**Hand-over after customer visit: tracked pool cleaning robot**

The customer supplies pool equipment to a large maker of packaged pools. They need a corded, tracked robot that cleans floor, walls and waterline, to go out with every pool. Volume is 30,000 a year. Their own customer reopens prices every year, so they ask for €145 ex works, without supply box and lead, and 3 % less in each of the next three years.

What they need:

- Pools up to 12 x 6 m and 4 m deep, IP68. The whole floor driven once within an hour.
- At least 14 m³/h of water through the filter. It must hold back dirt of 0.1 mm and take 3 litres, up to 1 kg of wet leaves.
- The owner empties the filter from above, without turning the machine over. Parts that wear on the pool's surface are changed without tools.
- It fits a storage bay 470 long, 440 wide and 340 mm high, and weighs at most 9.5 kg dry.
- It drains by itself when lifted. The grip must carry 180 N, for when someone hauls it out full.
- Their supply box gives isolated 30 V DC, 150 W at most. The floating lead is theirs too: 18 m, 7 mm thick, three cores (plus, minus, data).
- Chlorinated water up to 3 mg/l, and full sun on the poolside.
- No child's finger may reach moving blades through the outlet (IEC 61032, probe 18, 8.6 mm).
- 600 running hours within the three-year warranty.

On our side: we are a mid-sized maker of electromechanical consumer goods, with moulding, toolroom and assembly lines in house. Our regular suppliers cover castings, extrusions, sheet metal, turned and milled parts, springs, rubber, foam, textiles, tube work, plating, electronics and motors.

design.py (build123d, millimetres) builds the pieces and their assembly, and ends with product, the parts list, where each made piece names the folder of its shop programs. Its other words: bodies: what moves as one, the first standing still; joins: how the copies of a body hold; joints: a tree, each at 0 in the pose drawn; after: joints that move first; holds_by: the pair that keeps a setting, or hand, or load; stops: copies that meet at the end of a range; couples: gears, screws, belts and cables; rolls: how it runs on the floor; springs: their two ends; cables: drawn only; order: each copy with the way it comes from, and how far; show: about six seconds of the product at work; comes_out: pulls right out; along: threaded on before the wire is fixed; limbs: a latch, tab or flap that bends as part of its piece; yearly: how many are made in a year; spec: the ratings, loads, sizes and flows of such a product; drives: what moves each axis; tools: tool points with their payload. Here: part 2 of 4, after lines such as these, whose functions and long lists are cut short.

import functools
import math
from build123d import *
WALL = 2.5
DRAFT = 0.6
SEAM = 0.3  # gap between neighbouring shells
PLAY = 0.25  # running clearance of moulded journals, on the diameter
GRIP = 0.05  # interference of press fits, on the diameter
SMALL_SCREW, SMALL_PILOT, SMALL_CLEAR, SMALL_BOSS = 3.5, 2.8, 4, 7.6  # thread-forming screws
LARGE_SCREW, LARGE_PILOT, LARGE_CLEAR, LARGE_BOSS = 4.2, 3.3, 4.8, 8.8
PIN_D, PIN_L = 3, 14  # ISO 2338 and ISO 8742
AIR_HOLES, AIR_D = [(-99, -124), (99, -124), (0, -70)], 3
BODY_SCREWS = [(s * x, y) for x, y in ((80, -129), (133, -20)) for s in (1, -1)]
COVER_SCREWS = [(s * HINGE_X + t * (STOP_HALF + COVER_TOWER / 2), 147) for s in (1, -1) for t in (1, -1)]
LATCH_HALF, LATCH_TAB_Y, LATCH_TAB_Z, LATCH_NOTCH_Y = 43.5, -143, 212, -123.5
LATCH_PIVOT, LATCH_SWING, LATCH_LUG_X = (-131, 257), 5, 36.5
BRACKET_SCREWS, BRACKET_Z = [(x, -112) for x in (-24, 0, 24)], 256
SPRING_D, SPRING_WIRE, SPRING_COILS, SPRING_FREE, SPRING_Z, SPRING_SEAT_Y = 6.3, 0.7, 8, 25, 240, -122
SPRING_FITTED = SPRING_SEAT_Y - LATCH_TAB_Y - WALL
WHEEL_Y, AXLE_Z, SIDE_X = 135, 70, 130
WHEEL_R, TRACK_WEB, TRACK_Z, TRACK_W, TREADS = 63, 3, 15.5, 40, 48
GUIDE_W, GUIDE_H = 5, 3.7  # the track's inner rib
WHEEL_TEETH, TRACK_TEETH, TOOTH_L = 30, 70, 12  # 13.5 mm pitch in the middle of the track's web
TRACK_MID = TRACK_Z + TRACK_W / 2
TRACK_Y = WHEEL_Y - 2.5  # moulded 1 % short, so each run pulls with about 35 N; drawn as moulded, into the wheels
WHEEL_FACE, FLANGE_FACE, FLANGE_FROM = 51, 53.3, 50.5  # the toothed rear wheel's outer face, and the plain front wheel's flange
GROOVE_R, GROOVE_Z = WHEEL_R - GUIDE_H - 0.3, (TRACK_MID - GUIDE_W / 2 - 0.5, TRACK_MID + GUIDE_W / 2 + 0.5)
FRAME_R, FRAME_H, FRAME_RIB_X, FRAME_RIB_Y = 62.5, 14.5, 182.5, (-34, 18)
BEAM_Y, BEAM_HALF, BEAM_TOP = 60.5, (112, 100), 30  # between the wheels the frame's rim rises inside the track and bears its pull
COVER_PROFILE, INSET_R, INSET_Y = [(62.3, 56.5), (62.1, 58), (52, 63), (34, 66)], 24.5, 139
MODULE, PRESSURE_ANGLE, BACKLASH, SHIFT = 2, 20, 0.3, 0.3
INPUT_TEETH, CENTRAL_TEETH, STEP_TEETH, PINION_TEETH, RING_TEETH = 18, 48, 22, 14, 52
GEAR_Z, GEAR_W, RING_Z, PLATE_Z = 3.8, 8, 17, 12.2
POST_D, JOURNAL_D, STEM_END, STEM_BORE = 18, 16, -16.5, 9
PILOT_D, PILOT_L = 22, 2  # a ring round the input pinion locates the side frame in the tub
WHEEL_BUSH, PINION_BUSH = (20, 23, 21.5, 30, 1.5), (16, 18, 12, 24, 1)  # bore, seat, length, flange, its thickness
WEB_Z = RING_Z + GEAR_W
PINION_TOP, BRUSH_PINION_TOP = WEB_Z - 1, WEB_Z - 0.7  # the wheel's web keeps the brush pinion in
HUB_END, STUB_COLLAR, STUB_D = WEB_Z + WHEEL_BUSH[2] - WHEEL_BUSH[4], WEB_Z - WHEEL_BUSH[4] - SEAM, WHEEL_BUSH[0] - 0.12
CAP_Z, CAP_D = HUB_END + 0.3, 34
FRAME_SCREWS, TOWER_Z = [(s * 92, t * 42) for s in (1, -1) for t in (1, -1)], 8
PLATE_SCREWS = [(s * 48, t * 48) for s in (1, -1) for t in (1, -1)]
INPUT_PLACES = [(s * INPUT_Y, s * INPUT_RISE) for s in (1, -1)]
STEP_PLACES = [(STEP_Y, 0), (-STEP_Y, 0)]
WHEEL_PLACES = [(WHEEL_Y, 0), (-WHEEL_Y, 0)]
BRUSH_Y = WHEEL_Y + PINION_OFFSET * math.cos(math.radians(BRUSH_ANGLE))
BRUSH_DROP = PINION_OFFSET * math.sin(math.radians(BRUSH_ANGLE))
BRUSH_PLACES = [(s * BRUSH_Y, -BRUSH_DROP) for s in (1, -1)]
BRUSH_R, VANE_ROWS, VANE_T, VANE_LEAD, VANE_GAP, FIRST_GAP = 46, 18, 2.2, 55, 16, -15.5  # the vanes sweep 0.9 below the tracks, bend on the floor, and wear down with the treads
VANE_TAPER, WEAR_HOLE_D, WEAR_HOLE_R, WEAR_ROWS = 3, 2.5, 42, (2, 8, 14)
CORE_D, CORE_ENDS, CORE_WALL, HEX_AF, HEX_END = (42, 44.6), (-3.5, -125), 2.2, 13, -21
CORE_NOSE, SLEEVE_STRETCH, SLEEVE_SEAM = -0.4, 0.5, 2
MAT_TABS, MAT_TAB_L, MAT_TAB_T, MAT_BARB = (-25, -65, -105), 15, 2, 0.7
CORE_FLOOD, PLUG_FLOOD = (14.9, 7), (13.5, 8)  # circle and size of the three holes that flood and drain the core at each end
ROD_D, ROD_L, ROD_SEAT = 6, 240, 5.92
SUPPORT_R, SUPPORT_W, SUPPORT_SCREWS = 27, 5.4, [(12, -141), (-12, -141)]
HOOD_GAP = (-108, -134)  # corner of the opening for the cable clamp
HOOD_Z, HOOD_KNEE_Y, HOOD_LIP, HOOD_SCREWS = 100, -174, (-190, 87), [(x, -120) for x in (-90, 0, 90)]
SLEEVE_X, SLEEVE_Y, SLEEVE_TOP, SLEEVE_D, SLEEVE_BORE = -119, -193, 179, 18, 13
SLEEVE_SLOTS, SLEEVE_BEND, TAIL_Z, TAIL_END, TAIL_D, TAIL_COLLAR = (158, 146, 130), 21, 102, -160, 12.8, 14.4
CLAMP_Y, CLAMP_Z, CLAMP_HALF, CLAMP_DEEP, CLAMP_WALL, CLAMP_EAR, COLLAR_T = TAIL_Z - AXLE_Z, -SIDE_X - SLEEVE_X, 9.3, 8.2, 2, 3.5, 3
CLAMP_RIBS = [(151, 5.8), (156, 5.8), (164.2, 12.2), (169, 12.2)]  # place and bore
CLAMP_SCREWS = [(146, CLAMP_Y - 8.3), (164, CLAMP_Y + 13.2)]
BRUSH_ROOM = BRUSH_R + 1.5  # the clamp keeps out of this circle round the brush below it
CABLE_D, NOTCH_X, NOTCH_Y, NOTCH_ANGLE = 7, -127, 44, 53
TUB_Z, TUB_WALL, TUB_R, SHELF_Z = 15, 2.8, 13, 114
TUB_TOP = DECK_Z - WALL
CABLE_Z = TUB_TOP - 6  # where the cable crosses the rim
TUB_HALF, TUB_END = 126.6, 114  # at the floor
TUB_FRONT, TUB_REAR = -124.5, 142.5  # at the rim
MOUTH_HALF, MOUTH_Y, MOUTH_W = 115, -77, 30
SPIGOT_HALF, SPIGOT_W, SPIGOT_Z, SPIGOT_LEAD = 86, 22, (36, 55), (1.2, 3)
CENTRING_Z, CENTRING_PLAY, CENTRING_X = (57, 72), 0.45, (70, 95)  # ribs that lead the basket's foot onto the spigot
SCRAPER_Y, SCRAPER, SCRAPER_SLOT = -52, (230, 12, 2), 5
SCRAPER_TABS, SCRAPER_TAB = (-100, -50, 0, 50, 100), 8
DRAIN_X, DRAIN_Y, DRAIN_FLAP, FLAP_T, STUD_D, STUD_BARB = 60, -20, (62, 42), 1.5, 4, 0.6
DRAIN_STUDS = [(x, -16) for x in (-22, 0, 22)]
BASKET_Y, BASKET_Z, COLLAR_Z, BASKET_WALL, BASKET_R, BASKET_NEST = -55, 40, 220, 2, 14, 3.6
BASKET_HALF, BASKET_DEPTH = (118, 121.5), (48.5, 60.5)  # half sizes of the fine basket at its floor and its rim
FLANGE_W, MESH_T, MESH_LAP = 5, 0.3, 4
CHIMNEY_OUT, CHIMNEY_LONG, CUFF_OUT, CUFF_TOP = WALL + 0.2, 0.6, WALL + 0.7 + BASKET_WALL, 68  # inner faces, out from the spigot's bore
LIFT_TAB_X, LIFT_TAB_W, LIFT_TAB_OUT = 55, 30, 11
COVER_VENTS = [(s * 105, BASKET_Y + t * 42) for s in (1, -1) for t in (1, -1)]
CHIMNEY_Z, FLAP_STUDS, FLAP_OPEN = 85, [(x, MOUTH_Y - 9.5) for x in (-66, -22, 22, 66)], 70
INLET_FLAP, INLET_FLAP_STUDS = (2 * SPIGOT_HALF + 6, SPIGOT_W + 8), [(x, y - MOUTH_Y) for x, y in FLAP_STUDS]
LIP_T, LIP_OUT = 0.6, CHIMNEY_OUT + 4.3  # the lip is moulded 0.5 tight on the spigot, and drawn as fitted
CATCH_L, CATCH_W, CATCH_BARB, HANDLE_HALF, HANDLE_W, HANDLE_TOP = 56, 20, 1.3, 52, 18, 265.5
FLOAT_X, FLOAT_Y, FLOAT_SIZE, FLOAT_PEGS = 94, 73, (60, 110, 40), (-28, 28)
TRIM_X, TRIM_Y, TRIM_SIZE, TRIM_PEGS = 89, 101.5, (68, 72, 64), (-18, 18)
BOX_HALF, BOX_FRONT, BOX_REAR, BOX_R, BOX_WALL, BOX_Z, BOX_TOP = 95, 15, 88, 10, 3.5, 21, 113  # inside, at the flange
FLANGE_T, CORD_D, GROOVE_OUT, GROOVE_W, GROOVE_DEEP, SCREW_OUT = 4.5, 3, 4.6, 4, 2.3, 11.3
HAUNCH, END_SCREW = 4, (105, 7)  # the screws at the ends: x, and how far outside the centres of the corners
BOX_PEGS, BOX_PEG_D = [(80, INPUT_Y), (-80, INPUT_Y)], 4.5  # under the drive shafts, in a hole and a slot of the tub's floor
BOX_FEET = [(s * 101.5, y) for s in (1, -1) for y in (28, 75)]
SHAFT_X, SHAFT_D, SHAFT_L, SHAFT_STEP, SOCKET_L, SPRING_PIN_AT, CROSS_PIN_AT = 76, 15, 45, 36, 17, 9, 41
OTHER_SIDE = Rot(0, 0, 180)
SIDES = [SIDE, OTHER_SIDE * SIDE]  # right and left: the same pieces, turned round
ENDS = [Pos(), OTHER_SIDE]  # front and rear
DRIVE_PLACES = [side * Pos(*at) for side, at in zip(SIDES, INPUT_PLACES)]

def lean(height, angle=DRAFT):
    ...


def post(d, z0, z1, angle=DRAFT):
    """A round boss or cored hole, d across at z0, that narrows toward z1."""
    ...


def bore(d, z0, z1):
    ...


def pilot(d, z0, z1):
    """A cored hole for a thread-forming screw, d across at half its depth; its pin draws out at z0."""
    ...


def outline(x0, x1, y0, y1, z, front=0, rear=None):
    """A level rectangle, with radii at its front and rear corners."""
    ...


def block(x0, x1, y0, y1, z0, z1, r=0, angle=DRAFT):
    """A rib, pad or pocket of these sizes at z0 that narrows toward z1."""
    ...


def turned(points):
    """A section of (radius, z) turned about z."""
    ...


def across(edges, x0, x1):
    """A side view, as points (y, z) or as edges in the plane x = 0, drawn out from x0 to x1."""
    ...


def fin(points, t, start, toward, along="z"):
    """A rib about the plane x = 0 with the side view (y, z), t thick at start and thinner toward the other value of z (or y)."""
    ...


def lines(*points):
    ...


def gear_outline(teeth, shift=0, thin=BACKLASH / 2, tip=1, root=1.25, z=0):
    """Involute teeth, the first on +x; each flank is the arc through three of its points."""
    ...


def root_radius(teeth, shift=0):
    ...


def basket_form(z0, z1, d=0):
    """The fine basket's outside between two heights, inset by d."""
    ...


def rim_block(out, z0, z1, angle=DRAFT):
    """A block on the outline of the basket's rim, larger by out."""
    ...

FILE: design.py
def make_latch_bracket():
    py, pz = LATCH_PIVOT
    low, swing = SPRING_Z - 6, math.radians(LATCH_SWING)
    stop = py + (LATCH_TAB_Y + WALL - py) / math.cos(swing) + (pz - low) * math.tan(swing)
    half = LATCH_LUG_X - SEAM
    with BuildPart() as bracket:
        add(block(-half, half, py + 6, BRACKET_SCREWS[0][1] + 6, BRACKET_Z, BRACKET_Z + WALL, angle=0))
        for x in (half - 3.2, -half):
            with BuildSketch(Plane.YZ.offset(x)):
                with Locations(LATCH_PIVOT):
                    Circle(3.8)
                    Polygon((0, -3.8), (18, -1), (18, 1.5), (0, 3.8), align=None)
                    Circle((PIN_D - GRIP) / 2, mode=Mode.SUBTRACT)
            extrude(amount=3.2)
        add(block(-6.4, 6.4, SPRING_SEAT_Y - lean(BRACKET_Z + 1 - SPRING_Z - SPRING_D / 2), SPRING_SEAT_Y + WALL, BRACKET_Z + 1, low))
        with Locations((SPRING_D / 2 + 1.6, 0), (-SPRING_D / 2 - 1.6, 0)):  # cheeks guide the spring and stop the tab
            add(fin([(SPRING_SEAT_Y + 1, low), (stop, low), (stop - 0.2, SPRING_Z + 4), (py + 7, BRACKET_Z + 1), (SPRING_SEAT_Y + 1, BRACKET_Z + 1)], 2.2, BRACKET_Z, low))
        with Locations((5.4, 0), (-5.4, 0)):  # gussets behind the spring's seat
            add(fin([(SPRING_SEAT_Y + 1, low), (SPRING_SEAT_Y + WALL + 0.5, low), (BRACKET_SCREWS[0][1] + 5.5, BRACKET_Z + 0.5), (SPRING_SEAT_Y + 1, BRACKET_Z + 0.5)], 1.8, BRACKET_Z, low))
        with Locations(*BRACKET_SCREWS):
            add(bore(SMALL_CLEAR, BRACKET_Z, BRACKET_Z + WALL), mode=Mode.SUBTRACT)
    return bracket.part


def make_latch_spring():
    with BuildPart() as spring:
        with BuildSketch():
            Circle(SPRING_D / 2)
            Circle(SPRING_D / 2 - SPRING_WIRE, mode=Mode.SUBTRACT)
        extrude(amount=SPRING_FITTED)
    return spring.part


# ---------------------------------------------------------------- Side drives and brushes


def clamp_half(wide, narrow, back):
    """One half of the cable clamp: a box that narrows between two levels, with three pockets down to its back and half a bore in each rib."""
    t, places = CLAMP_WALL / 2, [x for x, _ in CLAMP_RIBS]
    with BuildPart() as half:
        add(block(places[0] - t, places[-1] + t, CLAMP_Y - CLAMP_HALF, CLAMP_Y + CLAMP_HALF, wide, narrow))
        add([block(a + t, b - t, CLAMP_Y - CLAMP_HALF + CLAMP_WALL, CLAMP_Y + CLAMP_HALF - CLAMP_WALL, CLAMP_Z, back) for a, b in zip(places, places[1:])], mode=Mode.SUBTRACT)
        add([Pos(x, CLAMP_Y, CLAMP_Z) * Rot(0, 90, 0) * bore(d, -CLAMP_WALL, CLAMP_WALL) for x, d in CLAMP_RIBS], mode=Mode.SUBTRACT)
    return half.part


def make_cable_clamp():
    back, ear = CLAMP_Z - CLAMP_DEEP, CLAMP_Z - CLAMP_EAR
    with BuildPart() as clamp:
        add(clamp_half(CLAMP_Z, back - CLAMP_WALL, back))
        for at, turn, reach in zip(CLAMP_SCREWS, (180, 90), (5.6, 5)):
            with Locations(Pos(*at) * Rot(0, 0, turn)):
                add(lug(SMALL_BOSS + 1, reach, CLAMP_Z, ear))
                add(bore(SMALL_CLEAR, ear, CLAMP_Z), mode=Mode.SUBTRACT)
        with Locations(BRUSH_PLACES[0]):  # the lower ear is relieved for the vanes
            add(post(2 * BRUSH_ROOM, CLAMP_Z, ear, -DRAFT), mode=Mode.SUBTRACT)
    return clamp.part


def make_side_frame():
    collar, seat = STUB_COLLAR, STUB_D / 2
    with BuildPart() as frame:
        with BuildSketch():
            SlotCenterToCenter(2 * WHEEL_Y, 2 * FRAME_R)
        extrude(amount=FRAME_H, taper=1)
        with BuildSketch(Plane.XY.offset(FRAME_H)):
            SlotCenterToCenter(2 * WHEEL_Y, 2 * (FRAME_R - WALL))
        extrude(amount=WALL - FRAME_H, taper=1, mode=Mode.SUBTRACT)
        for (x, y), turn in zip(WHEEL_PLACES, (0, 180)):  # ribs from the stub axles to the rim
            with Locations(*[Pos(x, y) * Rot(0, 0, turn + a) for a in (-90, 0, 45, 90)]):
                add(block(12, FRAME_R - 1.5, -0.9, 0.9, WALL, 11))
            with Locations(*[Pos(x, y) * Rot(0, 0, turn + a) for a in (-135, 135)]):  # and through the screws' towers to its raised part
                add(block(12, BEAM_Y * math.sqrt(2), -0.9, 0.9, WALL, TOWER_Z + WALL))
        foot, crest = BEAM_HALF
        beam = [(foot + lean(FRAME_H - WALL), WALL), (foot, FRAME_H), (crest, BEAM_TOP)]
        with Locations(*[Pos(0, s * BEAM_Y) * Rot(0, 0, 90) for s in (1, -1)]):
            add(fin(beam + [(-x, z) for x, z in beam[::-1]], WALL, WALL, BEAM_TOP))
        with Locations(*WHEEL_PLACES):  # hollow stub axles, milled parallel for the bushes
            add(turned([(0, 0), (13.6, 0), (13.3, collar), (seat, collar), (seat, CAP_Z - 0.5), (seat - 0.5, CAP_Z), (0, CAP_Z)]))
            add(turned([(0, -1), (10.9, -1), (10.6, collar - WALL), (7.4, collar - WALL), (7.15, CAP_Z - WALL), (4.45, CAP_Z - WALL), (4.25, CAP_Z - 16), (0, CAP_Z - 16)]), mode=Mode.SUBTRACT)
            add(pilot(LARGE_PILOT, CAP_Z, CAP_Z - 14.5), mode=Mode.SUBTRACT)
        for places, top in (([(0, 0)], FRAME_H), (STEP_PLACES, PINION_TOP - 0.5)):  # gear posts on thrust collars
            with Locations(*places):
                add([bore(POST_D + 6, WALL, GEAR_Z - SEAM), post(POST_D, WALL, top)])
                add(post(POST_D - 4.4, top, WALL), mode=Mode.SUBTRACT)
        with Locations(*INPUT_PLACES):
            add([bore(JOURNAL_D + 6, WALL, GEAR_Z - SEAM), turned([(0, 0), (PILOT_D / 2, 0), (PILOT_D / 2, 0.5 - PILOT_L), (PILOT_D / 2 - 0.5, -PILOT_L), (0, -PILOT_L)])])
            add([bore(JOURNAL_D + PLAY, 0, GEAR_Z), post(JOURNAL_D + 1, -PILOT_L, 0, 10)], mode=Mode.SUBTRACT)
        with Locations(*BRUSH_PLACES):
            add(post(PINION_BUSH[1] + 5.8, WALL, FRAME_H))
            add(bore(PINION_BUSH[1], 0, FRAME_H), mode=Mode.SUBTRACT)
        close, wide = LARGE_BOSS + 0.6, LARGE_BOSS + 2.2
        slot = block(-wide / 2, wide / 2, -close / 2, close / 2, 0, TOWER_Z, close / 2 - 0.2)
        for at, socket in zip(FRAME_SCREWS, (post(wide, 0, TOWER_Z), slot, slot, post(wide, 0, TOWER_Z))):  # the slots clock it on the tub's bosses
            with Locations(at):
                add(post(wide + 4.4, WALL, TOWER_Z + WALL))
                add([socket, bore(LARGE_CLEAR + 1, TOWER_Z, TOWER_Z + WALL)], mode=Mode.SUBTRACT)
        with Locations(*PLATE_SCREWS):
            add(post(SMALL_BOSS + 0.3, WALL, PLATE_Z))
            add(pilot(SMALL_PILOT, PLATE_Z, 0), mode=Mode.SUBTRACT)
        with Locations((FRAME_RIB_X, 0), (-FRAME_RIB_X, 0)):  # ribs on the back, beside the brushes
            add(block(-1, 1, *FRAME_RIB_Y, 0, -2))
        add(clamp_half(0, CLAMP_Z, 0))
        with Locations(*CLAMP_SCREWS):
            add(post(SMALL_BOSS + 1, 0, CLAMP_Z))
            add(pilot(SMALL_PILOT, CLAMP_Z, -0.5), mode=Mode.SUBTRACT)
    return frame.part


def make_gear_plate():
    corners = [(60, 56), (82, 31), (109, 23), (119.5, 8)]
    right = [(x, -y) for x, y in corners] + corners[::-1]
    with BuildPart() as plate:
        with BuildSketch(Plane.XY.offset(PLATE_Z)):
            Polygon(*right, *[(-x, -y) for x, y in right], align=None)
            fillet(vertices(), 6)
            Circle((POST_D + 0.1) / 2, mode=Mode.SUBTRACT)
            with Locations(*STEP_PLACES):
                Circle(MODULE * (PINION_TEETH / 2 + 1 + SHIFT) + 0.8, mode=Mode.SUBTRACT)
            with Locations(*INPUT_PLACES):
                Circle((JOURNAL_D + PLAY) / 2, mode=Mode.SUBTRACT)
            with Locations(*PLATE_SCREWS):
                Circle(SMALL_CLEAR / 2, mode=Mode.SUBTRACT)
        extrude(amount=FRAME_H - PLATE_Z)
        with Locations((0, 36), (0, -36)):  # stiffening ribs
            add(block(-40, 40, -0.8, 0.8, FRAME_H, FRAME_H + 2.8))
    return plate.part


def cored_gear(teeth, hub, web_z, pocket_from):
    """A toothed disc with a ring-shaped pocket between its hub and its rim."""
    rim = root_radius(teeth) - 2.8
    with BuildPart() as gear:
        extrude(Face(gear_outline(teeth, z=GEAR_Z)), amount=GEAR_W, dir=(0, 0, 1))
        for floor, mouth in zip(web_z, pocket_from):
            add(turned([(hub, mouth), (rim, mouth), (rim - 0.15, floor), (hub + 0.15, floor)]), mode=Mode.SUBTRACT)
    return gear.part


def make_central_gear():
    middle, top = GEAR_Z + GEAR_W / 2, GEAR_Z + GEAR_W
    with BuildPart() as gear:
        add(cored_gear(CENTRAL_TEETH, POST_D / 2 + 3, (middle - 1.3, middle + 1.3), (GEAR_Z, top)))
        with PolarLocations(0, 6):
            add(block(POST_D / 2 + 2, root_radius(CENTRAL_TEETH) - 2, -0.8, 0.8, GEAR_Z + 0.6, top - 0.6, angle=0))
        add(bore(POST_D + PLAY, GEAR_Z, top), mode=Mode.SUBTRACT)
    return gear.part


def make_stepped_gear():
    step, top = GEAR_Z + GEAR_W, PINION_TOP
    with BuildPart() as gear:
        add(cored_gear(STEP_TEETH, POST_D / 2 + 3, [step - WALL], [GEAR_Z]))
        add(Solid.make_loft([gear_outline(PINION_TEETH, SHIFT, BACKLASH / 2 - 0.1, z=step), gear_outline(PINION_TEETH, SHIFT, BACKLASH / 2 + 0.15, 0.94, 1.31, z=top)], ruled=True))
        add(post(POST_D + PLAY + 0.1, GEAR_Z, top), mode=Mode.SUBTRACT)
    return gear.part


def journal_pinion(low):
    """The 18-tooth pinion, with a journal in the gear plate and one from the side frame down to low."""
    with BuildPart() as pinion:
        add(cored_gear(INPUT_TEETH, JOURNAL_D / 2, [GEAR_Z + WALL], [GEAR_Z + GEAR_W]))
        add([post(JOURNAL_D, GEAR_Z, low), post(JOURNAL_D, GEAR_Z + GEAR_W, FRAME_H)])
        add(post(JOURNAL_D - 5, FRAME_H, max(low, -6) + WALL), mode=Mode.SUBTRACT)
    return pinion.part


def make_idler_pinion():
    return journal_pinion(0)


def make_input_pinion():
    pin = SHAFT_X + CROSS_PIN_AT - SIDE_X
    with BuildPart() as pinion:
        add(journal_pinion(STEM_END))
        add(post(STEM_BORE, STEM_END, -6), mode=Mode.SUBTRACT)
        add(block(-JOURNAL_D, JOURNAL_D, -PIN_D / 2 - 0.25, PIN_D / 2 + 0.25, STEM_END, pin + PIN_D, angle=1), mode=Mode.SUBTRACT)  # notch for the cross pin
    return pinion.part


def hexagon(af, z0, z1):
    corners = lambda size, z: Wire.make_polygon([(size / math.sqrt(3) * math.cos(k * math.pi / 3), size / math.sqrt(3) * math.sin(k * math.pi / 3), z) for k in range(6)])
    return Solid.make_loft([corners(af, z0), corners(af - 2 * lean(z1 - z0), z1)], ruled=True)


def make_brush_pinion():
    low, top, neck = RING_Z - 0.5, BRUSH_PINION_TOP, 2
    thrust = FRAME_H + PINION_BUSH[4] + SEAM
    with BuildPart() as pinion:
        extrude(Face(gear_outline(PINION_TEETH, SHIFT, z=low)), amount=top - low, dir=(0, 0, 1))
        add([post(PINION_BUSH[0] + 5, low, thrust, 30), post(PINION_BUSH[0] - 0.1, thrust, neck), hexagon(HEX_AF + 0.1, neck, HEX_END)])
        rod_end = ROD_L / 2 - SIDE_X + 1
        add([post(18.6, top, low + 2.3), post(10.6, top, neck + 2.5), post(7.4, top, rod_end + 2.5), post(ROD_D + PLAY + 0.2, HEX_END, rod_end)], mode=Mode.SUBTRACT)
    return pinion.part


def drive_tooth(root, root_w, tip, tip_w, z0, z1):
    """A trapezoid tooth on +x between two radii, with draft toward z1."""
    d = lean(z1 - z0)
    section = lambda less, z: Wire.make_polygon([(r, s * (w / 2 - less), z) for r, w, s in ((root, root_w, -1), (tip - math.copysign(less, tip - root), tip_w, -1), (tip - math.copysign(less, tip - root), tip_w, 1), (root, root_w, 1))])
    return Solid.make_loft([section(0, z0), section(d, z1)], ruled=True)


def along_track(count, radius, first=0):
    """Places at even steps round the track on a radius, each on its centre line with x outward."""
    places = []
    for k in range(count // 2):
        s = (k + first) * (4 * TRACK_Y + math.tau * radius) / count
        place = Pos(min(s, 2 * TRACK_Y) - TRACK_Y, 0) * Rot(0, 0, math.degrees(max(s - 2 * TRACK_Y, 0) / radius) - 90)
        places += [place, OTHER_SIDE * place]
    return places


def geared_wheel(outer_rim):
    """Hub, spokes, ring gear and inner rim; outer_rim is the section from the wheel's outer face to the floor of its groove."""
    ring, hub = MODULE * (RING_TEETH / 2 + 1.25 + SHIFT), WHEEL_BUSH[1] / 2
    web, inner, (g0, g1) = WEB_Z + 3, RING_Z - 0.5, GROOVE_Z
    with BuildPart() as wheel:
        add(turned([(0, WEB_Z), (0, HUB_END), (hub + 2.7, HUB_END), (hub + 3, web), (GROOVE_R - 3.2, web), *outer_rim, (GROOVE_R, g0), (WHEEL_R, g0 - 0.2), (WHEEL_R, inner), (WHEEL_R - 2.5, inner), (WHEEL_R - 2.7, g0 - 2.7), (ring + 2.6, g0 - 2.7), (ring + 2.4, RING_Z), (ring - 6, RING_Z), (ring - 6, WEB_Z)]))
        extrude(Face(gear_outline(RING_TEETH, SHIFT, -BACKLASH / 2, 1.25, 0.95, RING_Z)), amount=GEAR_W, dir=(0, 0, 1), mode=Mode.SUBTRACT)
        add(bore(WHEEL_BUSH[1], WEB_Z, HUB_END), mode=Mode.SUBTRACT)
        with BuildSketch(Plane.XY.offset(WEB_Z)):
            with PolarLocations(0, 6):
                Polygon((20, -5.5), (41, -17), (41, 17), (20, 5.5), align=None)
            fillet(vertices(), 4)
        extrude(amount=3, mode=Mode.SUBTRACT)
        with PolarLocations(0, 6, 30):  # spokes
            add(block(hub + 2, GROOVE_R - 2, -1.1, 1.1, web, g1 + 2))
    return wheel.part


def make_wheel():
    floor, outer, g1 = GROOVE_R, WHEEL_FACE, GROOVE_Z[1]
    with BuildPart() as wheel:
        add(geared_wheel([(floor - 2.8, outer), (floor - lean(outer - g1), outer), (floor, g1)]))
        with PolarLocations(0, WHEEL_TEETH):  # cored teeth, between which the track's own stand
            add(drive_tooth(floor - 1, 6.8, WHEEL_R - 0.2, 4.2, g1, outer))
            add(drive_tooth(floor - 3.5, 3.6, WHEEL_R - 2.4, 1.6, outer, g1 + 2), mode=Mode.SUBTRACT)
    return wheel.part


def make_front_wheel():
    # The track's rib and teeth run free in its wide groove, so it goes on in any position of its ring gear
    return geared_wheel([(GROOVE_R - 2.8, FLANGE_FACE), (WHEEL_R - 1, FLANGE_FACE), (WHEEL_R, FLANGE_FACE - 1), (WHEEL_R, FLANGE_FROM + 0.2), (GROOVE_R, FLANGE_FROM)])


def make_axle_cap():
    r, top = CAP_D / 2, CAP_Z + WALL
    with BuildPart() as cap:
        add(turned([(LARGE_CLEAR / 2, CAP_Z), (r, CAP_Z), (r, CAP_Z + 1.5), (r - 1.5, top + 3), (r - 3.3, top + 3), (r - 3.5, top), (LARGE_CLEAR / 2, top)]))
    return cap.part


def make_track():
    inner, web, outer = WHEEL_R, WHEEL_R + TRACK_WEB, AXLE_Z
    tread = Solid.make_loft([outline(-TRACK_W / 2 + 0.6, TRACK_W / 2 - 0.6, -2.7, 2.7, 0), outline(-TRACK_W / 2 + 1.5, TRACK_W / 2 - 3, -1.2, 1.2, outer - web + 0.5)], ruled=True)
    with BuildPart() as track:
        with BuildSketch(Plane.XY.offset(TRACK_Z)):
            SlotCenterToCenter(2 * TRACK_Y, 2 * web)
            SlotCenterToCenter(2 * TRACK_Y, 2 * inner, mode=Mode.SUBTRACT)
        extrude(amount=TRACK_W)
        with BuildSketch(Plane.XY.offset(TRACK_MID)):  # guide rib
            SlotCenterToCenter(2 * TRACK_Y, 2 * inner + 2)
            SlotCenterToCenter(2 * TRACK_Y, 2 * (inner - GUIDE_H), mode=Mode.SUBTRACT)
        extrude(amount=GUIDE_W / 2, both=True)
        with Locations(*along_track(TREADS, web, 0.2)):
            add(Plane((web - 0.5, 0, TRACK_MID), (0, 0, 1), (1, 0, 0)).location * tread)
        with Locations(*along_track(TRACK_TEETH, inner + TRACK_WEB / 2)):
            add(drive_tooth(inner + 0.5, 8, inner - GUIDE_H + 0.3, 5, TRACK_MID, TRACK_MID + GUIDE_W / 2 + TOOTH_L))
    return track.part


def cover_form(d=0):
    """The side cover's solid, d under its outer face."""
    (r0, z0), (r1, z1), (r2, z2), (r3, z3) = COVER_PROFILE
    edges = [*lines((0, 0, z3 - d), (0, 0, z0 - d), (0, r0 - d + lean(d, 5), z0 - d), (0, r1 - d, z1 - d / 2)), Edge.make_three_point_arc((0, r1 - d, z1 - d / 2), (0, r2 - d / 3, z2 - d), (0, r3, z3 - d)), *lines((0, r3, z3 - d), (0, 0, z3 - d))]
    section = Face(Wire(edges))
    side = Solid.extrude(section.moved(Pos(-WHEEL_Y, 0)), (2 * WHEEL_Y, 0, 0))
    end = Solid.revolve(section, 180, Axis.Z).moved(Pos(-WHEEL_Y, 0))
    return side.fuse(end, OTHER_SIDE * side, OTHER_SIDE * end).clean()


def leg_places():
    """The side cover's legs stand above and below each axle, so that the cover may grow along its length; with each, the way to the nearer end."""
    return [(Pos(x, y) * Rot(0, 0, 90 - 90 * s), s * math.copysign(1, x)) for x, y in WHEEL_PLACES for s in (1, -1)]


def leg_notch(side):
    """The notch in a leg of the side cover; it widens toward one side, and its lower face slopes 45 degrees, so that the cover pulls off."""
    r, low = CAP_D / 2 + 0.15, CAP_Z + 0.1
    ring = lambda x: Wire.make_polygon([(side * (x - 8.5), y, z) for y, z in ((r - 3, low - 3 - lean(x)), (r + lean(x), low - lean(x) / 2), (r + lean(x), CAP_Z + 5 + lean(x)), (r - 3, CAP_Z + 5 + lean(x)))])
    return Solid.make_loft([ring(0), ring(115)], ruled=True)


def make_side_cover():
    top, r, low = COVER_PROFILE[-1][1], CAP_D / 2 + 0.15, CAP_Z - 3.8
    with BuildPart() as cover:
        add(cover_form())
        add(cover_form(WALL), mode=Mode.SUBTRACT)
        with BuildSketch(Plane.XY.offset(top)):  # the long inset outline
            SlotCenterToCenter(2 * INSET_Y, 2 * INSET_R + 1.2)
            SlotCenterToCenter(2 * INSET_Y, 2 * INSET_R - 1.2, mode=Mode.SUBTRACT)
        extrude(amount=-0.6, mode=Mode.SUBTRACT)
        leg = block(-8, 8, r - 1.05, r + 1.6, top - 1, low).cut(across([(r - 1, CAP_Z - 1.4), (r + 0.5, low), (r - 1, low)], -9, 9))
        add([place * leg.cut(leg_notch(side)) for place, side in leg_places()])  # two legs snap over each axle cap
        with Locations(*WHEEL_PLACES):  # a tube sits in the cap's rim
            add(post(CAP_D - 7.7, top - 1, CAP_Z + WALL).cut(post(CAP_D - 10.8, CAP_Z + WALL, top - 1)))
        with Locations(*[(x, 0) for x in (-60, 0, 60)]):
            add(block(-0.8, 0.8, -44, 44, top - 2.3, top - 8))
    return cover.part


def core_radius(z):
    return (CORE_D[0] + (CORE_D[1] - CORE_D[0]) * (z - CORE_ENDS[0]) / (CORE_ENDS[1] - CORE_ENDS[0])) / 2


def core_cone(d=0, z0=CORE_ENDS[0], z1=CORE_ENDS[1]):
    """The brush core's outside, grown by d."""
    return turned([(0, z0), (core_radius(z0) + d, z0), (core_radius(z1) + d, z1), (0, z1)])


def tab_slots(grown=0):
    """The slots in a brush core, on +y, for the tabs of its sleeve."""
    half, length = SLEEVE_SEAM / 2 + MAT_TAB_T + grown, MAT_TAB_L / 2 + 0.5 + grown
    return [block(-half, half, 12, 100, z - length, z + length, angle=0) for z in MAT_TABS]


def make_brush_core():
    outer, inner = CORE_ENDS
    with BuildPart() as core:
        add(core_cone())
        add(core_cone(-CORE_WALL, outer - WALL, inner - 1), mode=Mode.SUBTRACT)
        add([post(HEX_AF + 7, outer - 1, HEX_END - 1), post(HEX_AF + 9, outer, CORE_NOSE)])  # hub, with a thrust face toward the side frame
        with PolarLocations(0, 3):
            add(block(8, CORE_D[0] / 2 - 1, -0.8, 0.8, outer - 1, HEX_END + 2))
        add([hexagon(HEX_AF + 0.3, CORE_NOSE, HEX_END - 1), *tab_slots()], mode=Mode.SUBTRACT)
        with PolarLocations(CORE_FLOOD[0], 3, 60):
            add(bore(CORE_FLOOD[1], outer, outer - WALL), mode=Mode.SUBTRACT)
    return core.part


def make_brush_plug():
    inner = CORE_ENDS[1]
    with BuildPart() as plug:
        add([bore(CORE_D[1], inner - 2, inner), core_cone(GRIP / 2 - CORE_WALL, inner + 8, inner)])
        add(post(CORE_D[1] - 2 * CORE_WALL - 4, inner + 8, inner), mode=Mode.SUBTRACT)
        add(post(ROD_D + 5, inner, inner + 12))
        add(post(ROD_D + PLAY + 0.25, inner + 12, inner - 2), mode=Mode.SUBTRACT)
        with PolarLocations(PLUG_FLOOD[0], 3, 60):
            add(bore(PLUG_FLOOD[1], inner - 2, inner), mode=Mode.SUBTRACT)
    return plug.part


def mat_tab(z, side):
    """A barbed tab on one edge of the brush's sleeve; a pair of them snaps into each slot of the core."""
    r, edge = core_radius(z), SLEEVE_SEAM / 2
    back, under = edge + MAT_TAB_T, r - CORE_WALL - 0.4
    section = [(edge, r + 1), (back, r + 1), (back, under), (back + MAT_BARB, under), (back + MAT_BARB, under - 0.5), (edge + 1.2, under - 3), (edge, under - 3)]
    return Solid.extrude(Face(Wire.make_polygon([(side * x, y, z - MAT_TAB_L / 2) for x, y in section])), (0, 0, MAT_TAB_L))


def make_brush_sleeve():
    # A mat that wraps round the core and is renewed by hand; it is moulded curved instead of flat
    outer, inner, root = CORE_ENDS[0] - 2, CORE_ENDS[1], CORE_D[0] / 2 + 1.5
    vanes = []
    for k in range(VANE_ROWS):  # each row is parted where the helical gap crosses it
        gaps = [FIRST_GAP + VANE_LEAD * (k / VANE_ROWS + j) for j in range(-4, 2)]
        for a, b in zip(gaps, gaps[1:]):
            z0, z1 = max(a + VANE_GAP / 2, inner + 0.5), min(b - VANE_GAP / 2, outer - 0.5)
            if z1 - z0 > 3 * VANE_TAPER:
                tip0, tip1 = z0 + VANE_TAPER, z1 - VANE_TAPER
                vane = fin([(root, z0), (BRUSH_R - 1, tip0 - 1), (BRUSH_R, tip0), (BRUSH_R, tip1), (BRUSH_R - 1, tip1 + 1), (root, z1)], VANE_T, root, BRUSH_R, "y")
                if k in WEAR_ROWS:
                    vane = vane.cut(Pos(0, WEAR_HOLE_R, (z0 + z1) / 2) * Rot(0, 90, 0) * bore(WEAR_HOLE_D, -VANE_T, VANE_T))
                vanes.append(Rot(0, 0, k * 360 / VANE_ROWS - 90) * vane)
    with BuildPart() as sleeve:
        add(core_cone(WALL, outer, inner))
        add(vanes)
        add([core_cone(-SLEEVE_STRETCH), block(-SLEEVE_SEAM / 2, SLEEVE_SEAM / 2, 0, root + 4, inner, outer, angle=0)], mode=Mode.SUBTRACT)
        add([mat_tab(z, side) for z in MAT_TABS for side in (1, -1)])
    return sleeve.part


def make_brush_axle():
    with BuildPart() as axle:
        with BuildSketch():
            Circle(ROD_D / 2)
        extrude(amount=ROD_L / 2, both=True)
    return axle.part


def make_brush_support():
    y, z, foot = -BRUSH_Y, AXLE_Z - BRUSH_DROP, HOOD_Z - 3
    screw_y = SUPPORT_SCREWS[0][1]
    with BuildPart() as support:
        with BuildSketch(Plane.YZ):
            with Locations((y, z)):
                Circle(SUPPORT_R)
            Polygon((y - 8, z + 24), (y + 26, z + 4), (screw_y + 9, foot + 1), (screw_y - 9, foot + 1), align=None)
        extrude(amount=SUPPORT_W / 2, both=True)
        for s in (1, -1):  # pockets leave a web and a rim
            with BuildSketch(Plane.YZ.offset(s * SUPPORT_W / 2)):
                with Locations((y, z)):
                    Circle(SUPPORT_R - WALL)
                    Circle(ROD_D, mode=Mode.SUBTRACT)
                Polygon((y - 6, z + 22), (y + 23.5, z + 4), (screw_y + 6.5, foot - 1), (screw_y - 7, foot - 1), align=None)
            extrude(amount=s * (WALL - SUPPORT_W) / 2, mode=Mode.SUBTRACT)
        for s in (1, -1):  # the foot thins toward its ends
            end = lambda x: Wire.make_polygon([(s * x, screw_y + u * (9 - lean(x)), v) for u, v in ((-1, foot + lean(x) - lean(SUPPORT_SCREWS[0][0] - 3.3)), (1, foot + lean(x) - lean(SUPPORT_SCREWS[0][0] - 3.3)), (1, HOOD_Z), (-1, HOOD_Z))])
            add(Solid.make_loft([end(0), end(18)], ruled=True))
        with Locations(*SUPPORT_SCREWS):
            add(bore(SMALL_CLEAR, foot - 1, HOOD_Z), mode=Mode.SUBTRACT)
        with Locations(Pos(0, y, z) * Rot(0, 90, 0)):
            add(bore(ROD_SEAT, -SUPPORT_W, SUPPORT_W), mode=Mode.SUBTRACT)
    return support.part


def hood_side(d):
    """The brush hood's upper face from the side, d lower."""
    (y, z), top = HOOD_LIP, HOOD_Z + WALL - d
    return [(-TUB_END - 1.5, top), (HOOD_KNEE_Y + d * 0.35, top), (y - 1.6 + d * 0.64, z + 1.9 - d * 0.76)]


def make_brush_hood():
    half = SIDE_X - 0.5
    with BuildPart() as hood:
        add(across(hood_side(0) + hood_side(WALL)[::-1], -half, half))
        with Locations(*[(x, 0) for x in (-75, -40, 40, 75)]):
            add(fin([(HOOD_KNEE_Y + 2, HOOD_Z + 1), (-127, HOOD_Z + 1), (-127.3, HOOD_Z + 11), (-140, HOOD_Z + 11), (HOOD_KNEE_Y + 2, HOOD_Z + 4)], 1.9, HOOD_Z, HOOD_Z + 11))
        with Locations(*SUPPORT_SCREWS):
            add(post(SMALL_BOSS + 0.3, HOOD_Z + 1, HOOD_Z + 11))
            add(pilot(SMALL_PILOT, HOOD_Z, HOOD_Z + 11), mode=Mode.SUBTRACT)
        add(block(-half - 1, HOOD_GAP[0], -220, HOOD_GAP[1], 70, 120, angle=0), mode=Mode.SUBTRACT)  # way of the cable's sleeve and clamp
        with Locations(*HOOD_SCREWS):
            add(bore(SMALL_CLEAR, HOOD_Z, HOOD_Z + WALL), mode=Mode.SUBTRACT)
    return hood.part

def elbow(d0, d1):
    """The cable sleeve's bend and tail about x = 0, d0 across at the top and d1 at the tail."""
    knee, y = TAIL_Z + SLEEVE_BEND, SLEEVE_Y + SLEEVE_BEND
    on_bend = lambda a: Plane((0, y - SLEEVE_BEND * math.cos(a), knee - SLEEVE_BEND * math.sin(a)), (1, 0, 0), (0, math.sin(a), -math.cos(a)))
    bend = Solid.make_loft([Wire.make_circle((d0 + (d1 - d0) * (k / 6) ** 1.2) / 2, on_bend(k * math.pi / 12)) for k in range(7)])
    return [bend, Solid.make_cylinder(d1 / 2, TAIL_END - y, on_bend(math.pi / 2))]


def sleeve_passage():
    knee, half = TAIL_Z + SLEEVE_BEND, SLEEVE_BORE / 2
    # Two flats in the bore thicken the webs between the slots
    upright = post(SLEEVE_BORE, SLEEVE_TOP, knee) & block(1.3 - half, half - 1.3, -SLEEVE_D, SLEEVE_D, SLEEVE_TOP, knee)
    return upright.moved(Pos(0, SLEEVE_Y)).fuse(*elbow(SLEEVE_BORE - 4, CABLE_D - 0.2))


def make_cable_sleeve():
    with BuildPart() as sleeve:
        with Locations((0, SLEEVE_Y)):
            add(bore(SLEEVE_D, TAIL_Z + SLEEVE_BEND - 4, SLEEVE_TOP))
        fillet(sleeve.edges().group_by(Axis.Z)[-1], 0.8)
        add(elbow(SLEEVE_D - 0.8, TAIL_D))
        with BuildSketch(Plane.XZ.offset(-TAIL_END)):  # collar in the clamp
            with Locations((0, TAIL_Z)):
                Circle(TAIL_COLLAR / 2)
        extrude(amount=COLLAR_T)
        add(sleeve_passage(), mode=Mode.SUBTRACT)
        with BuildSketch(Plane.YZ):  # slots let it bend
            with Locations(*[(SLEEVE_Y + s * 9.5, z) for z in SLEEVE_SLOTS for s in (1, -1)]):
                SlotOverall(14, 4.6)
        extrude(amount=SLEEVE_D, both=True, mode=Mode.SUBTRACT)
    return sleeve.part


# ---------------------------------------------------------------- Chassis and filter


def tub_half(z):
    return TUB_HALF + lean(z - TUB_Z)


def tub_form(d=0, top=TUB_TOP):
    """The tub's solid, d under its outer faces: narrow between the brushes, longer above them."""
    ring = lambda z, y0, y1: outline(d - tub_half(z), tub_half(z) - d, y0 + d, y1 - d, z, TUB_R - d + lean(z - TUB_Z))
    lower = [ring(z, -TUB_END - lean(z - TUB_Z), TUB_END + lean(z - TUB_Z)) for z in (TUB_Z + d, SHELF_Z + d)]
    upper = [ring(z, TUB_FRONT + lean(TUB_TOP - z), TUB_REAR - lean(TUB_TOP - z)) for z in (SHELF_Z + d, top)]
    return Solid.make_loft(lower, ruled=True).fuse(Solid.make_loft(upper, ruled=True)).clean()


def funnel(d=0):
    """The inlet's passage from the mouth to the spigot, grown by d; the spigot's outside ends in a lead-in."""
    ring = lambda out, z, half=SPIGOT_HALF, w=SPIGOT_W: outline(-half - out, half + out, MOUTH_Y - w / 2 - out, MOUTH_Y + w / 2 + out, z, 5 + out)
    spread, (foot, top), (lead, length) = d * 0.6, SPIGOT_Z, SPIGOT_LEAD
    narrow = lean(top - foot)
    rings = [ring(d, TUB_Z, MOUTH_HALF + spread, MOUTH_W), ring(d, foot + spread), ring(d - narrow, top - length), ring(d * (1 - lead / WALL) - narrow - lean(length), top)]
    return Solid.make_loft(rings, ruled=True)


def centring_rib(size, back):
    """A rib of the tub's floor before a wall of the fine basket, about the basket's middle and on +y; it reaches back so far."""
    floor, (knee, top) = TUB_Z + TUB_WALL - 1, CENTRING_Z
    edge = size[0] + (size[1] - size[0]) * (knee - BASKET_Z) / (COLLAR_Z - BASKET_Z) + CENTRING_PLAY
    return fin([(edge - lean(knee - floor), floor), (edge + back + lean(top - floor), floor), (edge + back, top), (edge + back - 1, top), (edge, knee)], 2.6, floor, top)


def lug(d, reach, z0, z1):
    """A screw boss on z whose flat sides run along -x to a wall."""
    ring = lambda r, z: Wire([Edge.make_three_point_arc((0, -r, z), (r, 0, z), (0, r, z)), *lines((0, r, z), (-reach, r + 0.15, z), (-reach, -r - 0.15, z), (0, -r, z))])
    return Solid.make_loft([ring(d / 2, z0), ring(d / 2 - lean(z1 - z0), z1)], ruled=True)


def frame_boss_places():
    return [side * Pos(x, y) for side in SIDES for x, y in FRAME_SCREWS]


def cable_notch():
    """The cable crosses the tub's rim aslant, in a slot that its grommet fills, so that no water passes the filter by."""
    half = CABLE_D / 2 + 3
    return Pos(NOTCH_X, NOTCH_Y) * Rot(0, 0, NOTCH_ANGLE) * block(-15, 15, -half, half, TUB_TOP + 1, CABLE_Z - 6, angle=3)


def make_cable_grommet():
    waist = CABLE_D / 2 - 0.1
    mouth = waist + lean(20, 10)
    with BuildPart() as grommet:
        add(cable_notch() & block(NOTCH_X - 2.5, NOTCH_X + 2.5, NOTCH_Y - 40, NOTCH_Y + 40, TUB_TOP - 25, TUB_TOP, angle=0))
        with Locations(Pos(NOTCH_X, NOTCH_Y, CABLE_Z) * Rot(0, 0, NOTCH_ANGLE) * Rot(0, 90, 0)):  # a waisted bore, as the cable bends on both sides
            add(turned([(0, -20), (mouth, -20), (waist, 0), (mouth, 20), (0, 20)]), mode=Mode.SUBTRACT)
    return grommet.part


def make_chassis_tub():
    floor, slot = TUB_Z + TUB_WALL, TUB_Z - SCRAPER_SLOT
    with BuildPart() as tub:
        add(tub_form())
        for x, y in BODY_SCREWS + COVER_SCREWS:  # bosses under the rim
            turn = (0 if x > 0 else 180) if abs(x) > TUB_HALF else math.copysign(90, y)
            add(Pos(x, y) * Rot(0, 0, turn) * lug(LARGE_BOSS - 0.6, 6, TUB_TOP, TUB_TOP - 15))
        with Locations(*[end * Pos(x, y) for end in ENDS for x, y in HOOD_SCREWS]):  # bosses for the hoods, tied to the wall
            add([post(SMALL_BOSS - 0.8, SHELF_Z + 1, HOOD_Z + WALL), block(-0.9, 0.9, 2, 6, SHELF_Z + 1, HOOD_Z + WALL + 1)])
        with Locations(*frame_boss_places()):
            add(post(LARGE_BOSS + 0.3, -5, TOWER_Z))
        with Locations(*DRIVE_PLACES):  # sockets for the side frames' pilots
            add(post(PILOT_D + 5, -4, -SEAM))
        add(tub_form(TUB_WALL, TUB_TOP + 1), mode=Mode.SUBTRACT)
        add(funnel(WALL))
        add(funnel(), mode=Mode.SUBTRACT)
        front, rear = CENTRING_X
        for turn, size, back, xs in ((180, BASKET_DEPTH, 7.2, (front, -front)), (0, BASKET_DEPTH, 10, (rear, -rear)), (90, BASKET_HALF, 6.3, (0,)), (270, BASKET_HALF, 6.3, (0,))):
            add([Pos(0, BASKET_Y) * Rot(0, 0, turn) * Pos(x, 0) * centring_rib(size, back) for x in xs])
        with Locations((0, SCRAPER_Y)):  # the scraper's slot
            half, t = SCRAPER[0] / 2 - 0.2, SCRAPER[2] / 2 - 0.1
            add(block(-half - 2, half + 2, -t - 2, t + 2, TUB_Z, slot).cut(block(-half, half, -t, t, slot, TUB_Z)))
            with Locations(*[(x, 0) for x in SCRAPER_TABS]):
                add(block(-SCRAPER_TAB / 2, SCRAPER_TAB / 2, lean(SCRAPER_SLOT) - t, t - lean(SCRAPER_SLOT), TUB_Z, floor, angle=0), mode=Mode.SUBTRACT)
        with Locations((DRAIN_X, DRAIN_Y), (-DRAIN_X, DRAIN_Y)):
            with Locations(*DRAIN_STUDS):
                add(bore(STUD_D + 0.1, TUB_Z, floor), mode=Mode.SUBTRACT)
            with Locations(*[(x, 4) for x in (-18, 0, 18)]):
                add(block(-7, 7, -11, 11, TUB_Z, floor, 3, 0), mode=Mode.SUBTRACT)
        add(post(7, TUB_Z, slot, 15))  # pip of the sprue
        with Locations(*BOX_FEET):
            add(bore(LARGE_CLEAR + 0.7, TUB_Z, floor), mode=Mode.SUBTRACT)
        r = BOX_PEG_D / 2 + 0.05
        add([Pos(*BOX_PEGS[0]) * bore(2 * r, TUB_Z, floor), Pos(*BOX_PEGS[1]) * block(-r - 0.8, r + 0.8, -r, r, TUB_Z, floor, r - 0.2, 0)], mode=Mode.SUBTRACT)
        with Locations(*BODY_SCREWS, *COVER_SCREWS):
            add(pilot(LARGE_PILOT, TUB_TOP, TUB_TOP - 15), mode=Mode.SUBTRACT)
        with Locations(*[(s * x, s * y) for s in (1, -1) for x, y in HOOD_SCREWS]):
            add(pilot(SMALL_PILOT, HOOD_Z + WALL, SHELF_Z + 0.8), mode=Mode.SUBTRACT)
        with Locations(*frame_boss_places()):
            add(pilot(LARGE_PILOT, TOWER_Z, -7), mode=Mode.SUBTRACT)
        with Locations(*DRIVE_PLACES):
            add([bore(JOURNAL_D + 2, 0, -8), bore(PILOT_D + 0.1, 0, -PILOT_L - 0.5)], mode=Mode.SUBTRACT)
        add(cable_notch(), mode=Mode.SUBTRACT)
    return tub.part


def scraper_outline():
    """A strip with barbed tabs that are pulled up through the tub's floor."""
    x, y, w = SCRAPER[0] / 2, SCRAPER[1] / 2, SCRAPER_TAB / 2
    edge = [(w, y), (w, y + TUB_WALL), (w + STUD_BARB, y + TUB_WALL), (w - 1.5, y + TUB_WALL + 4)]
    tab = edge + [(-u, v) for u, v in edge[::-1]]
    return [(-x, -y), (x, -y), (x, y), *[(at + u, v) for at in SCRAPER_TABS[::-1] for u, v in tab], (-x, y)]


def make_scraper():
    with BuildPart() as scraper:
        with BuildSketch():
            Polygon(*scraper_outline(), align=None)
        extrude(amount=SCRAPER[2])
    return scraper.part


def flap(size, corner, studs, wall, way):
    """A valve leaf on z = 0 whose studs are pulled through a wall above (1) or below (-1) it."""
    r, root = STUD_D / 2, FLAP_T * (way > 0)
    stud = [(0, 0), (r, 0), (r, wall), (r + STUD_BARB, wall), (r + STUD_BARB, wall + 0.4), (r - 0.8, wall + 3), (0, wall + 3)]
    with BuildPart() as leaf:
        with BuildSketch():
            RectangleRounded(*size, corner)
        extrude(amount=FLAP_T)
        with Locations(*studs):
            add(turned([(x, root + way * z) for x, z in stud]))
    return leaf.part


def make_drain_flap():
    return flap(DRAIN_FLAP, 4, DRAIN_STUDS, TUB_WALL, 1)


def make_inlet_flap():
    return flap(INLET_FLAP, 6, INLET_FLAP_STUDS, BASKET_WALL, -1)


def basket_levels(stage):
    """Inset, underside and top of the fine (0) or the coarse (1) basket."""
    return stage * BASKET_NEST, BASKET_Z + stage * BASKET_NEST, COLLAR_Z + (stage + 1) * BASKET_WALL


def basket_walls(stage):
    """Each wall's inner face, front, right, rear and left: a plane with z inward and y up the wall, the flat's half widths below and above, and its height."""
    d, low, _ = basket_levels(stage)
    size = lambda pair, z: pair[0] + (pair[1] - pair[0]) * (z - BASKET_Z) / (COLLAR_Z - BASKET_Z)
    z0, z1, walls = low + 6, COLLAR_Z - 6, []
    for turn, out, wide in ((0, BASKET_DEPTH, BASKET_HALF), (90, BASKET_HALF, BASKET_DEPTH), (180, BASKET_DEPTH, BASKET_HALF), (270, BASKET_HALF, BASKET_DEPTH)):
        a, b = (Vector(0, d + BASKET_WALL - size(out, z), z) for z in (z0, z1))
        face = Plane(a, (-1, 0, 0), Vector(-1, 0, 0).cross(b - a))
        walls.append((Pos(0, BASKET_Y) * Rot(0, 0, turn) * face.location, size(wide, z0) - BASKET_R, size(wide, z1) - BASKET_R, (b - a).length))
    return walls


def outward(wall):
    """The level direction out of a basket's wall."""
    normal = Plane(wall).z_dir
    return Vector(-normal.X, -normal.Y).normalized()


def mesh_outline(stage, wall):
    _, low, high, height = basket_walls(stage)[wall]
    return [(-low, 0), (low, 0), (high, height), (-high, height)]


def mesh_panel(stage, wall):
    with BuildPart() as panel:
        with BuildSketch():
            Polygon(*mesh_outline(stage, wall), align=None)
            fillet(vertices(), 2)
        extrude(amount=MESH_T)
    return panel.part


def make_fine_mesh_long():
    return mesh_panel(0, 0)


def make_fine_mesh_short():
    return mesh_panel(0, 1)


def make_coarse_mesh_long():
    return mesh_panel(1, 0)


def make_coarse_mesh_short():
    return mesh_panel(1, 1)


def basket_frame(stage):
    """A tapered frame with a flange, and windows for the mesh."""
    d, low, top = basket_levels(stage)
    with BuildPart() as frame:
        add([basket_form(low, top, d), rim_block(FLANGE_W - stage * (CATCH_BARB + SEAM), top - BASKET_WALL, top, 0)])
        add(basket_form(low + BASKET_WALL, top + 1, d + BASKET_WALL), mode=Mode.SUBTRACT)
        for place, narrow, wide, height in basket_walls(stage):
            columns, rail = (4 if narrow > 60 else 1), 3
            with BuildSketch(Plane(place).offset(0.5)):
                for v0, v1 in ((MESH_LAP, height / 2 - rail), (height / 2 + rail, height - MESH_LAP)):
                    for k in range(columns):
                        x = lambda v, n, s: (narrow + (wide - narrow) * v / height - MESH_LAP + rail) * (2 * n / columns - 1) + s * rail
                        Polygon((x(v0, k, 1), v0), (x(v0, k + 1, -1), v0), (x(v1, k + 1, -1), v1), (x(v1, k, 1), v1), align=None)
            extrude(amount=BASKET_WALL + 1, dir=outward(place), mode=Mode.SUBTRACT)
    return frame.part


def spigot_block(out, z0, z1, angle=DRAFT):
    """A block on the outline of the spigot's bore, larger by out, and a little longer."""
    half = SPIGOT_HALF + CHIMNEY_LONG + out
    return block(-half, half, MOUTH_Y - SPIGOT_W / 2 - out, MOUTH_Y + SPIGOT_W / 2 + out, z0, z1, 5 + out, angle)


def make_fine_basket():
    with BuildPart() as basket:
        add(basket_frame(0))
        add(spigot_block(CHIMNEY_OUT + BASKET_WALL, BASKET_Z + 1, CHIMNEY_Z))  # chimney over the tub's spigot; its flap shuts both stages
        add([spigot_block(CHIMNEY_OUT, BASKET_Z, CHIMNEY_Z - BASKET_WALL), spigot_block(CHIMNEY_OUT + 1.3, BASKET_Z, BASKET_Z + 2.4, 30)], mode=Mode.SUBTRACT)
        add(block(-SPIGOT_HALF, SPIGOT_HALF, MOUTH_Y - 5, MOUTH_Y + 12.5, CHIMNEY_Z - BASKET_WALL - 1, CHIMNEY_Z + 1, 4, 0), mode=Mode.SUBTRACT)
        with Locations(*FLAP_STUDS):
            add(bore(STUD_D + 0.1, CHIMNEY_Z - BASKET_WALL, CHIMNEY_Z), mode=Mode.SUBTRACT)
    return basket.part


def make_inlet_lip():
    """A soft frame under the fine basket's floor that closes on the tub's spigot."""
    with BuildPart() as lip:
        add(spigot_block(LIP_OUT, BASKET_Z, BASKET_Z - LIP_T, 0).cut(funnel(WALL)))
    return lip.part


def make_coarse_basket():
    _, low, top = basket_levels(1)
    rim = BASKET_DEPTH[1]
    with BuildPart() as basket:
        add(basket_frame(1))
        add(spigot_block(CUFF_OUT + BASKET_WALL, low + 1, CUFF_TOP))  # cuff round the fine basket's chimney, so they nest one way only
        add([spigot_block(CUFF_OUT, low, CUFF_TOP), spigot_block(CUFF_OUT + 1, low, low + 1.9, 30)], mode=Mode.SUBTRACT)
        with Locations(*[Pos(0, BASKET_Y) * end for end in ENDS]):  # two tabs to lift it out of the fine basket
            add(block(LIFT_TAB_X - LIFT_TAB_W / 2, LIFT_TAB_X + LIFT_TAB_W / 2, -rim - LIFT_TAB_OUT, -rim + 1, top - BASKET_WALL, top, 4, 0))
    return basket.part


def catch_places():
    """At both ends of the basket's rim, y outward from the edge of its flange."""
    return [Pos(0, BASKET_Y) * Rot(0, 0, turn) * Pos(0, BASKET_HALF[1] + FLANGE_W) for turn in (90, -90)]


def catch():
    """A bar that is held at both ends and springs outward, with its barb and a tab for the finger."""
    low, half = basket_levels(1)[2], CATCH_L / 2
    top, foot = low + WALL, COLLAR_Z - 3
    bar = across([(0.3, top), (0.3, low), (0.4, foot), (2, foot), (2.1, low), (2.1, top)], -half - 6, half + 6)
    barb = across([(1, COLLAR_Z - 0.1), (-CATCH_BARB, COLLAR_Z - 0.1), (-CATCH_BARB, COLLAR_Z - 0.6), (0.4, foot), (1, foot)], -CATCH_W / 2, CATCH_W / 2)
    ties = [block(x, x + 6, -3, 1, low, top, angle=0) for x in (half, -half - 6)]
    return bar.fuse(barb, *ties, block(-CATCH_W / 2, CATCH_W / 2, 0.3, 2.1, top, top + 5))


def finger_hole(side):
    """The front (1) or rear (-1) half of the opening in the cover's handle."""
    sill = basket_levels(1)[2] + WALL + 4
    with BuildPart() as hole:
        with BuildSketch(Plane.XZ.offset(-BASKET_Y)):
            with Locations((0, sill)):
                Trapezoid(2 * HANDLE_HALF + 2.4, HANDLE_TOP - sill - 3.6, 78, align=(Align.CENTER, Align.MIN))
            fillet(vertices().group_by(Axis.Y)[-1], 8.4)
        extrude(amount=side * 100, taper=-DRAFT)
    return hole.part


def make_basket_cover():
    _, _, low = basket_levels(1)
    top = low + WALL
    with BuildPart() as cover:
        add(rim_block(FLANGE_W, low, top, 0))
        add(rim_block(-BASKET_NEST - BASKET_WALL - 0.5, low, low - 5, 4).cut(rim_block(-BASKET_NEST - BASKET_WALL - 2.5, low - 5, low, 1)))  # lip inside the coarse basket
        with Locations(*catch_places()):
            add(block(-CATCH_L / 2, CATCH_L / 2, -2.2, 1, low, top, angle=0), mode=Mode.SUBTRACT)
            add(catch())
        with BuildSketch(Plane.XZ.offset(-BASKET_Y)):  # arched handle; the shut lid keeps it down
            with Locations((0, top - 1)):
                Trapezoid(2 * HANDLE_HALF + 12, HANDLE_TOP - top + 1, 78, align=(Align.CENTER, Align.MIN))
            fillet(vertices().group_by(Axis.Y)[-1], 12)
        add(extrude(amount=HANDLE_W, both=True, mode=Mode.PRIVATE) & block(-70, 70, BASKET_Y - HANDLE_W / 2, BASKET_Y + HANDLE_W / 2, top - 1, HANDLE_TOP))
        add([finger_hole(1), finger_hole(-1), block(-HANDLE_HALF - 1.5, HANDLE_HALF + 1.5, BASKET_Y - HANDLE_W / 2 + WALL, BASKET_Y + HANDLE_W / 2 - WALL, low, top + 1.5)], mode=Mode.SUBTRACT)
        with Locations(*COVER_VENTS):  # air holes
            add(bore(AIR_D, low, top), mode=Mode.SUBTRACT)
    return cover.part


def foam_block(size, pegs):
    w, length, h = size
    with BuildPart() as foam:
        add(block(-w / 2, w / 2, -length / 2, length / 2, 0, h, 14, 1.5))
        fillet(foam.edges().group_by(Axis.Z)[-1], 4)
        with Locations(*[(0, y) for y in pegs]):
            add(post(7.6, 0, 24, 1), mode=Mode.SUBTRACT)
    return foam.part


def make_float():
    return foam_block(FLOAT_SIZE, FLOAT_PEGS)


def make_trim_float():
    return foam_block(TRIM_SIZE, TRIM_PEGS)


# ---------------------------------------------------------------- Motor block and pump


def box_block(out, z0, z1, angle=DRAFT):
    """A block on the outline of the motor housing's opening, larger by out."""
    return block(-BOX_HALF - out, BOX_HALF + out, BOX_FRONT - out, BOX_REAR + out, z0, z1, BOX_R + out, angle)


def box_flange(z):
    rim = SMALL_BOSS / 2 + 0.2
    return outline(-END_SCREW[0] - rim, END_SCREW[0] + rim, BOX_FRONT - SCREW_OUT - rim, BOX_REAR + SCREW_OUT + rim, z, 12)


def seal_seats(seals, throat, start, mouth):
    """The stepped bore for two shaft seals, from its throat to the lead-in at its mouth."""
    (z0, d0), (z1, d1) = seals
    return turned([(0, start), (throat / 2, start), (throat / 2 + 0.05, z0), (d0 / 2, z0), (d0 / 2, z1 - 0.6), (d0 / 2 + 0.2, z1), (d1 / 2, z1), (d1 / 2, mouth - 0.5), (d1 / 2 + 0.4, mouth), (0, mouth)])
